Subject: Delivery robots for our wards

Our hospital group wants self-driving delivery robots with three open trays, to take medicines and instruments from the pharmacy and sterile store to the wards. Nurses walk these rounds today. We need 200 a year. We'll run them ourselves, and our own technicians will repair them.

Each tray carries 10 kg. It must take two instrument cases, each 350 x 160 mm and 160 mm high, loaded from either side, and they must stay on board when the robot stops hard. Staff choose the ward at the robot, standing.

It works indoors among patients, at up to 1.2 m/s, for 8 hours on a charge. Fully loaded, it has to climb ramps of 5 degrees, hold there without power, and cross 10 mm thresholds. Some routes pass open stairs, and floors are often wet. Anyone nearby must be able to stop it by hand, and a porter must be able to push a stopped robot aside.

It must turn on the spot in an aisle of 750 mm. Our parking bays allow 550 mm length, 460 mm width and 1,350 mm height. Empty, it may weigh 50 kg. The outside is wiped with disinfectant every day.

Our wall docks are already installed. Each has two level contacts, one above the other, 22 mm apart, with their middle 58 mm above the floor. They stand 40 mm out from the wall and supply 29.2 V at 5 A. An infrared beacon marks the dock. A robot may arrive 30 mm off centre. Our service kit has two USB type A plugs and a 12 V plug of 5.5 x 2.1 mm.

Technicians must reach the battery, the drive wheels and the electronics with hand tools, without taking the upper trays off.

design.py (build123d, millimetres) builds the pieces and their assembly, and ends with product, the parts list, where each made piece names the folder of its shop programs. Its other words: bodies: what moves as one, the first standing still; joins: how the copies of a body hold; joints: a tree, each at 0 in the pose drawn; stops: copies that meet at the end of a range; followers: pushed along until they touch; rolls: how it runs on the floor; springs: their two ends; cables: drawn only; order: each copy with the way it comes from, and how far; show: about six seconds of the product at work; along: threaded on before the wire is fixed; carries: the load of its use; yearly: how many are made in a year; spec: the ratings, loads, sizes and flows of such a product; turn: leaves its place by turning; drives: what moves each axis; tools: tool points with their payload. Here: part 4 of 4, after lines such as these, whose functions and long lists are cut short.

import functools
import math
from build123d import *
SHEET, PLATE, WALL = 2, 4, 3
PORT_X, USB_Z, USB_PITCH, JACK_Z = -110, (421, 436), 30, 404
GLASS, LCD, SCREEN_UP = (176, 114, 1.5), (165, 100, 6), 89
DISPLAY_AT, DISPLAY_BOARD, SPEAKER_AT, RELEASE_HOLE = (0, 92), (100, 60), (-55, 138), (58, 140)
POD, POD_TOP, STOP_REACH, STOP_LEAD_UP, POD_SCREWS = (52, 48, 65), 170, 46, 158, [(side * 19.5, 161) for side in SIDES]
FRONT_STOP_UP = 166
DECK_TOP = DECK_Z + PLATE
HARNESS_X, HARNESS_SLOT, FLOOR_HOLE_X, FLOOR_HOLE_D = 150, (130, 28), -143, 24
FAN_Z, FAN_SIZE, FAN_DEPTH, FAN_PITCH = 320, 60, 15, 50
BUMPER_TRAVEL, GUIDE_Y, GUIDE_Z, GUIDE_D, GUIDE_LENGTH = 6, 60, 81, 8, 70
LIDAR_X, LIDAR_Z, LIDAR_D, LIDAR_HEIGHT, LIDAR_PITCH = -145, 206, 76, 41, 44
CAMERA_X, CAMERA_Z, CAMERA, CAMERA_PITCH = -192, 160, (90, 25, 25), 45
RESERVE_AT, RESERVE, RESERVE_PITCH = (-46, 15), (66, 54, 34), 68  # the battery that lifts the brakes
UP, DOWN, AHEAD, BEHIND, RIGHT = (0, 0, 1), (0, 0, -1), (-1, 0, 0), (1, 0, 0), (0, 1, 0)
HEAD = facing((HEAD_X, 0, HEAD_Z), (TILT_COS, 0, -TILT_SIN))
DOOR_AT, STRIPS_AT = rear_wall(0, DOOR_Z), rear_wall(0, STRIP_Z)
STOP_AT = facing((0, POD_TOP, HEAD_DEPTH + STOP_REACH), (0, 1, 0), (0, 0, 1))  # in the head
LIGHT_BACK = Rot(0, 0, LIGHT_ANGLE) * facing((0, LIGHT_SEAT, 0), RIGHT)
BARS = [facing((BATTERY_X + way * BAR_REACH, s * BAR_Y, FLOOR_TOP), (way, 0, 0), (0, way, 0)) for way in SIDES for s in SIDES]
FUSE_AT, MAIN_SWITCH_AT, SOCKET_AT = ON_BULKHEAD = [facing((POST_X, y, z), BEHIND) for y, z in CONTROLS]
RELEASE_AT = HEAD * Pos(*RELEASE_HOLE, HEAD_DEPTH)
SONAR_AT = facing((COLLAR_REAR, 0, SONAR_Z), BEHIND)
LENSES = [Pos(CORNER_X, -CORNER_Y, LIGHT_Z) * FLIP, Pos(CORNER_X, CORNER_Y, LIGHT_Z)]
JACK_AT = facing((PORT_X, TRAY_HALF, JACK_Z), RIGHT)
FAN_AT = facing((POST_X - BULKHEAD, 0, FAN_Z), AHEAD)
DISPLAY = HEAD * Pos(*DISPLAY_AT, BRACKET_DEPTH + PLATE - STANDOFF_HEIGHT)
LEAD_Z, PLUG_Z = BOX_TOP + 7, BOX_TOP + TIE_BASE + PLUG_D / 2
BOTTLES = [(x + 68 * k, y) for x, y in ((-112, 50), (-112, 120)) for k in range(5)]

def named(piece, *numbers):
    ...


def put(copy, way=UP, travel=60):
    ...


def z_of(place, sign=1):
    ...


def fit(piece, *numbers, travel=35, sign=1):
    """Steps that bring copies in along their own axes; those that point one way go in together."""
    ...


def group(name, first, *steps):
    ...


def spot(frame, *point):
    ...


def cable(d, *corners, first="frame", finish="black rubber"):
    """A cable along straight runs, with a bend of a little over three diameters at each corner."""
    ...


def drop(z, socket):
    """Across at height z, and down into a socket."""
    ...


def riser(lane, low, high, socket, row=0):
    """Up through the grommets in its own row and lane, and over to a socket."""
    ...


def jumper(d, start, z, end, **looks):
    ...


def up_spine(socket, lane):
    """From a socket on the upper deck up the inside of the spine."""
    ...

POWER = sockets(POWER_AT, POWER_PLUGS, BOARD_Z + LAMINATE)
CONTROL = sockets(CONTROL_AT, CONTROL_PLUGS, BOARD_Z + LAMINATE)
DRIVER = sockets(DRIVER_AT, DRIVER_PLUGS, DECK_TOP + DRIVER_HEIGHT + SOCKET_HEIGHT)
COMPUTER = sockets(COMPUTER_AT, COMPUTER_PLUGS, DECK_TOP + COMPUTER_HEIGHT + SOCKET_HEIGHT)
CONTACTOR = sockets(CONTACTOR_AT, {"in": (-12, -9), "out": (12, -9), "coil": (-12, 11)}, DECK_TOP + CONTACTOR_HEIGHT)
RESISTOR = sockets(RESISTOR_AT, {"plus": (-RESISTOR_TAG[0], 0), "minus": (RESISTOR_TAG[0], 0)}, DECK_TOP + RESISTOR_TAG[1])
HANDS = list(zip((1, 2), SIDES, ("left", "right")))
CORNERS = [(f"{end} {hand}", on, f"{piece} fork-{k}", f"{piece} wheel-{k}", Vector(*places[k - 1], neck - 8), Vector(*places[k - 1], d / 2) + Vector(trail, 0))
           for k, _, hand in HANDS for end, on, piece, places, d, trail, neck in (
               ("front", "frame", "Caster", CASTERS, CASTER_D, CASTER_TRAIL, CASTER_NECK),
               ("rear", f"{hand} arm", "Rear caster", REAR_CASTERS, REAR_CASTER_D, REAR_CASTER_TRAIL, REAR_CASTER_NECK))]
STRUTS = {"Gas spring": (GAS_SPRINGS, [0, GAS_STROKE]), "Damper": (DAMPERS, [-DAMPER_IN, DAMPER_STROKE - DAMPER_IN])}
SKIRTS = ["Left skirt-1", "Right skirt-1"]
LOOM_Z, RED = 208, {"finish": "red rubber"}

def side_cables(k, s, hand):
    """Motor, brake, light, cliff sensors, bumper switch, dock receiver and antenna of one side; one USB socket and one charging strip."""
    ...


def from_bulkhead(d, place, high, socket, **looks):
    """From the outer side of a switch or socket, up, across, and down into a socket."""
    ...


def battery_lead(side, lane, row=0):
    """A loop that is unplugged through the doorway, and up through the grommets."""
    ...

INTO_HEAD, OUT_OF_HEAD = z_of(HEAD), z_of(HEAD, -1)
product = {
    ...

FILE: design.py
    # Rails: 25.6 V, 24 A peak: battery > 30 A fuse > main switch > power board; 25.6 V, 20 A peak: power board > contactor > servo driver;
    #   29.2 V, 5 A charge: strips and socket, each through diodes of its own > 7 A fuse on the power board > 30 A fuse > battery, so the main switch need not be on;
    #   25.6 V, 1 A stop loop: power board > both stop buttons > brake release switch > contactor coil, both brakes, and the servo driver's enable input and 22 ohm precharge;
    #   25.6 V, 0.6 A release: release battery > brake release switch > both brakes, with a diode that keeps it from the contactor's coil and the enable input;
    #     the pack charges it through a diode and 22 ohm on the power board, ahead of the main switch;
    #   12 V, 3 A from the power board: computer, display board, fan, service jack;
    #   5 V, 1 A from the power board: motion controller, lights, cliff sensors, dock receivers, sonar; 5 V by USB from the computer: lidar, depth camera.
    # Hub motors (phases, Hall sensors, encoder, brake): one 6 mm lead each, through a plug on the battery box, to the servo driver, which the motion controller commands over CAN, and whose chopper feeds the brake resistor.
    # Bumper switches, cliff sensors, dock receivers, sonar, lights and the battery's charge counter: one 3 mm lead each to the motion controller. Lidar, camera, USB sockets, antennas: to the computer.
    # Stop buttons: in series, with a four-core lead from the rear one to the front one, and on down the spine to the power board.
    #   On each, one contact opens the stop loop; the other tells the motion controller.
    #   The controller closes the contactor half a second after the loop, and only if the mirror contact, in the coil's lead, shows that it had opened.
    # Brake release switch: on the back of the head, with a four-core lead down the spine. Only while it is held does it cut the drives and lift the brakes, and the motion controller reads it.
    #   The release battery feeds it, so that it works with the robot switched off, stopped or flat; letting go brakes the robot.
    # Plugs: on power board and motion controller each pin-out has a JST housing of its own, so that a lead fits only sockets of its kind.
    #   PH 2 bumper switches, PH 3 sensors, PH 4 stop button, PH 5 contactor, PH 10 link; XH 2 12 V outlets, XH 3 CAN, XH 4 brake release; XA 2 brakes, XA 3 driver's enable; VH 2 release battery; ZH 2 lights, ZH 3 serial line, ZH 4 service jack.
    # Fan: a lead to the power board. Display board: 12 V from the power board and Ethernet from the computer; it runs the touchscreen and the speaker.
    "cables": [
        *[c for hand in HANDS for c in side_cables(*hand)],
        cable(7, *battery_lead(-1, -44), (HARNESS_X, -44, 270), spot(FUSE_AT, 42, 0, -30), spot(FUSE_AT, 11, 0, -30), **RED),
        cable(3, *battery_lead(1, 32, 8), *riser(32, LEAD_Z, 400, CONTROL["battery"] + Vector(0, 1), 8)[1:]),
        cable(7, spot(FUSE_AT, 0, 11, -22), spot(MAIN_SWITCH_AT, 0, -11, -22), **RED),
        cable(7, spot(MAIN_SWITCH_AT, 0, 0, -32), *drop(MAIN_SWITCH_AT.position.Z, POWER["battery"]), **RED),
        from_bulkhead(5, FUSE_AT, 346, POWER["pack"], **RED),
        from_bulkhead(5, SOCKET_AT, 426, POWER["cord"], **RED),
        cable(3, spot(SONAR_AT, 11, 0, -16), spot(SONAR_AT, 45, 0, -5.5), spot(SONAR_AT, 118, 0, -5.5), (180, 118, 406), *drop(406, CONTROL["sonar"])),
        cable(4, (LIDAR_X + 37, 9, LIDAR_Z + 8), *riser(9, LIDAR_Z + 8, 346, COMPUTER["lidar"], -8)),
        cable(4, (CAMERA_X - 10, CAMERA[0] / 2, CAMERA_Z), (CAMERA_X - 10, 72, CAMERA_Z), (-160, 72, CAMERA_Z), (-130, 72, LIDAR_Z + 7), (-85, 72, LIDAR_Z + 7),
              (0, 17, LIDAR_Z + 7), *riser(17, LIDAR_Z + 7, 336, COMPUTER["camera"])),
        jumper(7, POWER["drive"], 325, CONTACTOR["in"], **RED),
        jumper(7, CONTACTOR["out"], 325, DRIVER["supply"], **RED),
        jumper(3, RESISTOR["plus"], 334, DRIVER["chopper"] + Vector(-4, 0), **RED),
        jumper(3, RESISTOR["minus"], 312, DRIVER["chopper"] + Vector(4, 0)),
        jumper(3, POWER["coil"], 318, CONTACTOR["coil"]),
        jumper(3, Vector(*RESERVE_AT, DECK_TOP + RESERVE[2]) + Vector(9, -20), 305, POWER["reserve"]),
        jumper(3, POWER["driver"], 303, DRIVER["enable"]),
        jumper(4, POWER["computer"], 320, COMPUTER["supply"], **RED),
        cable(4, *drop(295, POWER["link"])[::-1], (-88, -46, 295), *drop(295, CONTROL["link"])),
        jumper(3, CONTROL["can"], 310, DRIVER["can"]),
        jumper(3, CONTROL["computer"], 314, COMPUTER["controller"]),
        cable(2.5, spot(FAN_AT, 0, -FAN_SIZE / 2, 8), spot(FAN_AT, 0, -76, 8), (-20, -20, FAN_Z + 76), *drop(FAN_Z + 76, POWER["fan"])),
        cable(3, spot(JACK_AT, 0, 0, -13), spot(JACK_AT, 0, 0, -60), *drop(JACK_Z, POWER["jack"])),
        cable(4, *up_spine(POWER["head"], -2.2), spot(DISPLAY, -2.2, -DISPLAY_BOARD[1] / 2, -4), **RED),
        cable(4, *up_spine(COMPUTER["head"], 2.2), spot(DISPLAY, 2.2, -DISPLAY_BOARD[1] / 2, -4)),
        cable(4, *up_spine(POWER["release"], 6.6), *[spot(HEAD, *p) for p in ((40, 46, 14), (70, 46, 33), (RELEASE_HOLE[0], 90, 33))], spot(RELEASE_AT, 0, -11, -15)),
        cable(4, *up_spine(POWER["stop"], -6.6), *[spot(HEAD, *p) for p in ((-40, 46, 14), (-70, 46, 33), (-58, 80, 31), (0, 118, 31), (0, FRONT_STOP_UP - 11, 24))]),
        cable(4, spot(HEAD, 0, STOP_LEAD_UP, 28), spot(HEAD * STOP_AT, -11, 0, STOP_LEAD_UP - POD_TOP)),
        cable(2, spot(DISPLAY, -35, DISPLAY_BOARD[1] / 2, -4), spot(HEAD, *SPEAKER_AT, 15), spot(HEAD, *SPEAKER_AT, 31)),
        cable(0.5, spot(DISPLAY, 0, 0, -8), spot(HEAD, *DISPLAY_AT, LCD[2])),
    ],
    "order": [  # weldments are coated before their nuts and fittings go in, and cables are laid as their units go in; neither has a step
        {"put": ["Floor plate-1"]},
        *fit("Clinch nut M6", *range(1, 9)), *fit("Floor grommet"), *fit("Lead grommet", 1),
        *[put([f"{strut}-{k}", f"{strut} rod-{k}"]) for strut in STRUTS for k in (1, 2)], *fit("Strut nut", travel=100),
        *fit("Rubber buffer"), *fit("Deck spacer"), *fit("Spacer screw"),
        *[put([f"Caster {part}-{k}" for part in ("plate", "fork", "wheel")], DOWN) for k in (1, 2)], *fit("Caster bolt", travel=100),
        *[group(f"{hand} rocker", f"Swing arm-{k}", *fit("Pivot bush", 2 * k - 1, 2 * k), put([f"Rear caster {part}-{k}" for part in ("stem", "fork", "wheel")], DOWN),
                put([f"Hub motor {part}-{k}" for part in ("stator", "brake", "rotor")] + [f"Tyre-{k}"], (0, s, 0)), put(f"Axle cap-{k}"), *fit("Axle screw", k, k + 2))
          for k, s, hand in HANDS],
        group("drive", "Pivot bracket-1", put("Pivot shaft-1", RIGHT, 270), *[put(f"@{hand} rocker", (0, s, 0)) for _, s, hand in HANDS], put(named("Pivot clip", 1, 2), DOWN)),
        put("@drive", DOWN, 150), *fit("Spring washer M5", 5, 6, 7, 8), *fit("Pivot bracket screw", travel=100),
        *[put([f"Bumper switch-{k}", f"Switch plunger-{k}"], DOWN) for k in (1, 2)], *fit("Switch screw"),
        put(named("Panel stop", 1, 2)), *fit("Spring washer M4", 13, 14, 15, 16), *fit("Panel stop screw"),
        *[group(f"{hand} boss", f"Bumper boss-{k}", *fit("Carrier insert", k)) for k, _, hand in HANDS],
        group("carrier", "Bumper carrier-1", *[put(f"@{hand} boss", AHEAD) for _, _, hand in HANDS], put(named("Bumper spring", 1, 2), BEHIND), put(named("Guide block"), BEHIND),
              *fit("Guide screw", travel=90)),  # the carrier spaces the bosses while they are cemented
        group("bumper", "Bumper-1", put(named("Bumper stop", 1, 2), BEHIND, 100), put("@carrier", BEHIND, 100)),
        put("@bumper", AHEAD, 120), *fit("Guide block screw"),
        group("battery box", "Battery box-1", *fit("Clinch nut", 13, 14, 15, 16), *fit("Tie mount")), put("@battery box", UP, 170), *fit("Battery box screw"),
        put(named("Motor socket", 1, 2), BEHIND), put(named("Motor plug", 1, 2), AHEAD),
        *[group(f"battery stop {k}", f"Battery stop-{k}", *fit("Battery pad", k)) for k in (1, 2, 3, 4)],
        *[{"put": [f"@battery stop {k}"], "path": [[0, 0, 3.7], [-40, 0, 0], [0, 0, 130]]} for k in (1, 2)], *fit("Battery stop screw", 1, 2),
        group("strips", "Strip block-1", *fit("Charging strip"), *fit("Spring washer M4", 5, 6, 7, 8), *fit("Strip screw"),
              *fit("Terminal sleeve"), *fit("Ring terminal"), *fit("Spring washer M4", 17, 18), *fit("Terminal screw")),
        put("@strips", z_of(STRIPS_AT)), *fit("Spring washer M4", 19, 20), *fit("Strip block screw"),
        group("sensors", "Sensor bracket-1", put("Lidar-1"), *fit("Lidar screw"), put("Depth camera-1", AHEAD), *fit("Camera screw"),
              *fit("Cliff sensor", 1, 2), *fit("Cliff sensor screw", 1, 2, 3, 4)),
        group("middle deck", "Middle deck-1", *fit("Clinch nut", 1, 2, 3, 4), *fit("Deck grommet", 1), put("@sensors", DOWN), *fit("Middle deck screw")),
        put("@middle deck", UP, 140), *fit("Slot spacer"),
        group("spine", "Spine foot-1", put("Spine-1"), put(named("Spine gusset", 1, 2), BEHIND, 100), put("Spine lug-1", BEHIND),
              *fit("Rivet nut M5", *range(1, 9)), *fit("Spine grommet")),
        group("upper deck", "Upper deck-1", *fit("Standoff", *range(1, 9), sign=-1), *fit("Clinch nut M6", 9, 10), *fit("Deck grommet", 2),
              put("@spine"), *fit("Spine bolt"), *fit("Lock nut")),
        put("@upper deck"), *fit("Upper deck screw", 1, 2),
        put(["Servo driver-1", "Navigation computer-1", "Contactor-1", "Brake resistor-1", "Release battery-1", "Power board-1", "Motion controller-1"], UP, 150),
        *fit("Unit screw"), *fit("Resistor screw"), *fit("Board screw", *range(1, 9)),
        group("bulkhead", "Bulkhead-1", put("Fan-1", AHEAD), *fit("Fan screw"), *fit("Cover spacer")), put("@bulkhead", UP, 150), *fit("Upper deck screw", 3, 4), *fit("Bulkhead screw"),
        *fit("Fuse holder", travel=60), *fit("Main switch", travel=60), *fit("Charge socket", travel=60), *fit("Panel nut", 1, 2, 3, travel=45),
        *[step for k, _, hand in HANDS for step in (
            group(f"{hand} post", f"Post-{k}", *fit("Rivet nut M5", 8 + k, 10 + k), *fit("Rivet nut M6", k, k + 2)), put(f"@{hand} post", BEHIND))],
        *fit("Post pin"), *fit("Post bolt"),
        group("column", "Column face-1", put("Column rib-1", BEHIND), put(named("Column side", 1, 2), BEHIND), put("Column back-1", BEHIND)),
        group("collar", "Collar band-1", put("Collar top-1"), put("Collar floor-1", DOWN), put(named("Collar lip", 1, 2), DOWN), put("@column"),
              put(named("USB socket", 1, 2), (0, -1, 0)), *fit("Port screw"), put("Service jack-1", RIGHT), put("Jack nut-1", (0, -1, 0)),
              *[{"put": [f"Cliff sensor-{k + 2}"], "path": [[0, 0, 5], [-120, -s * 80, 0], [0, 0, -40]]} for k, s, _ in HANDS], *fit("Cliff sensor screw", 5, 6, 7, 8),
              put("Sonar-1", BEHIND), *fit("Panel nut", 5), *fit("Post seal"), put("Tray gasket-1"),
              {"put": ["Spine seal-1"], "path": [[0, 0, -20], [60, 0, 0], [0, 0, -80]]}, *fit("Tray spacer", 5, 6, travel=90)),
        put("@collar", UP, 720), *fit("Column screw"),
        *[group(f"tray {k}", f"Tray floor-{k}", put(f"Tray divider-{k}"), put(f"Tray rim-{k}")) for k in (1, 2, 3)],
        *[step for k in (1, 2) for step in (
            group(f"support {k}", f"Tray support-{k}", *fit("Clinch nut", *range(4 * k + 1, 4 * k + 5))), put(f"@support {k}", (0, -1, 0), 250),
            *fit("Support screw", 2 * k - 1, 2 * k, 2 * k + 3, 2 * k + 4),
            put(f"@tray {k + 1}", (0, -1, 0), 400), *fit("Tray washer", *range(4 * k + 1, 4 * k + 5)), *fit("Tray screw", *range(4 * k - 3, 4 * k + 1)))],
        group("handle", "Handle-1", *fit("Insert", 1, 2)), put("@handle"), *fit("Handle screw"),
        group("screen bracket", "Screen bracket-1", *fit("Standoff", 9, 10, 11, 12, sign=-1), put("Display board-1", OUT_OF_HEAD), *fit("Board screw", 9, 10, 11, 12)),
        group("head", "Head bezel-1", *fit("Head boss"), *fit("Insert", 3, 4, 5, 6), put("Touchscreen-1", OUT_OF_HEAD),
              *fit("Emergency stop button", 2), *fit("Panel nut", 7, travel=45), put("@screen bracket", INTO_HEAD), *fit("Head spacer")),
        put("@head"), *fit("Neck screw"),
        group("stop pod", "Stop pod-1", *fit("Insert", 7, 8), put("Panel nut-6", OUT_OF_HEAD, 80), *fit("Emergency stop button", 1)),
        group("head back", "Head back-1", *fit("Lead grommet", 2), put("@stop pod", INTO_HEAD), *fit("Pod screw"), put("Speaker-1", OUT_OF_HEAD),
              *fit("Brake release switch", travel=60), *fit("Panel nut", 4, travel=45)),
        put("@head back", INTO_HEAD), *fit("Head screw"),
        group("shell", "Upper shell-1", *fit("Shell insert"), *fit("Shell rib"), *fit("Antenna")),
        put("@shell", AHEAD, 450), *fit("Spring washer M4", 9, 10, 11, 12), *fit("Shell screw"),
        *fit("Tray spacer", 1, 2, 3, 4), {"put": ["@tray 1"], "path": [[0, 0, 10], [0, -400, 0]]},
        *[{"put": some, "path": [[0, 0, 60], [0, -250, 0]]} for some in (named("Tray washer", 1, 2, 3, 4), named("Bottom tray screw"))],
        {"put": ["Rear cover-1"], "path": [[0, 0, -0.5], [100, 0, 0]]}, *fit("Spring washer M4", 21, 22), *fit("Cover screw"),
        *[step for k, s, hand in HANDS for step in (
            group(f"{hand} light", f"Light lens-{k}", put(f"Light board-{k}", z_of(LENSES[k - 1] * LIGHT_BACK, -1))),
            group(f"{hand} skirt", SKIRTS[k - 1], *fit("Skirt lug", k, sign=-1), *fit("Rivet nut M5", 11 + 2 * k, 12 + 2 * k), put(f"@{hand} light", (0, -s, 0)),
                  *fit("Dock receiver", k, sign=-1)),
            put(f"@{hand} skirt", (0, s, 0), 220))],
        *fit("Spring washer M4", 1, 2, 3, 4), *fit("Skirt screw"),
        group("panel", "Front panel-1", put("Camera window-1", AHEAD)), put("@panel", AHEAD), *fit("Panel washer"), *fit("Panel screw"),
        put("Battery-1", BEHIND, 340),
        *[{"put": [f"@battery stop {k}"], "turn": {"at": list(spot(BARS[k - 1], 0, 0, PLATE)), "axis": RIGHT, "angle": 8}, "path": [[0.5, 0, 3.7], [60, 0, 0]]} for k in (3, 4)],
        *fit("Battery stop screw", 3, 4),
        put("Rear door-1", z_of(DOOR_AT)), *fit("Spring washer M5", 1, 2, 3, 4), *fit("Door screw"),
        put(named("Pump bottle", *range(1, len(BOTTLES) + 1))),
    ],
    "show": [
        {"light": True, "seconds": 0.5},
        {"move": {"roll": 650}, "seconds": 1.5},
        {"move": {"roll": 800}, "seconds": 1},
        {"move": {"bumper": BUMPER_TRAVEL}, "seconds": 0.3},
        {"move": {"roll": 740, "bumper": 0, **{f"{corner} swivel": 180 for corner, *_ in CORNERS}}, "seconds": 0.8},
        {"move": {"roll": 0}, "seconds": 2.5},
    ],
    "spec": {"size": [484, 410, 1225], "grams": 49400, "volts": 25.6, "watts": 60, "run_hours": 8},
}
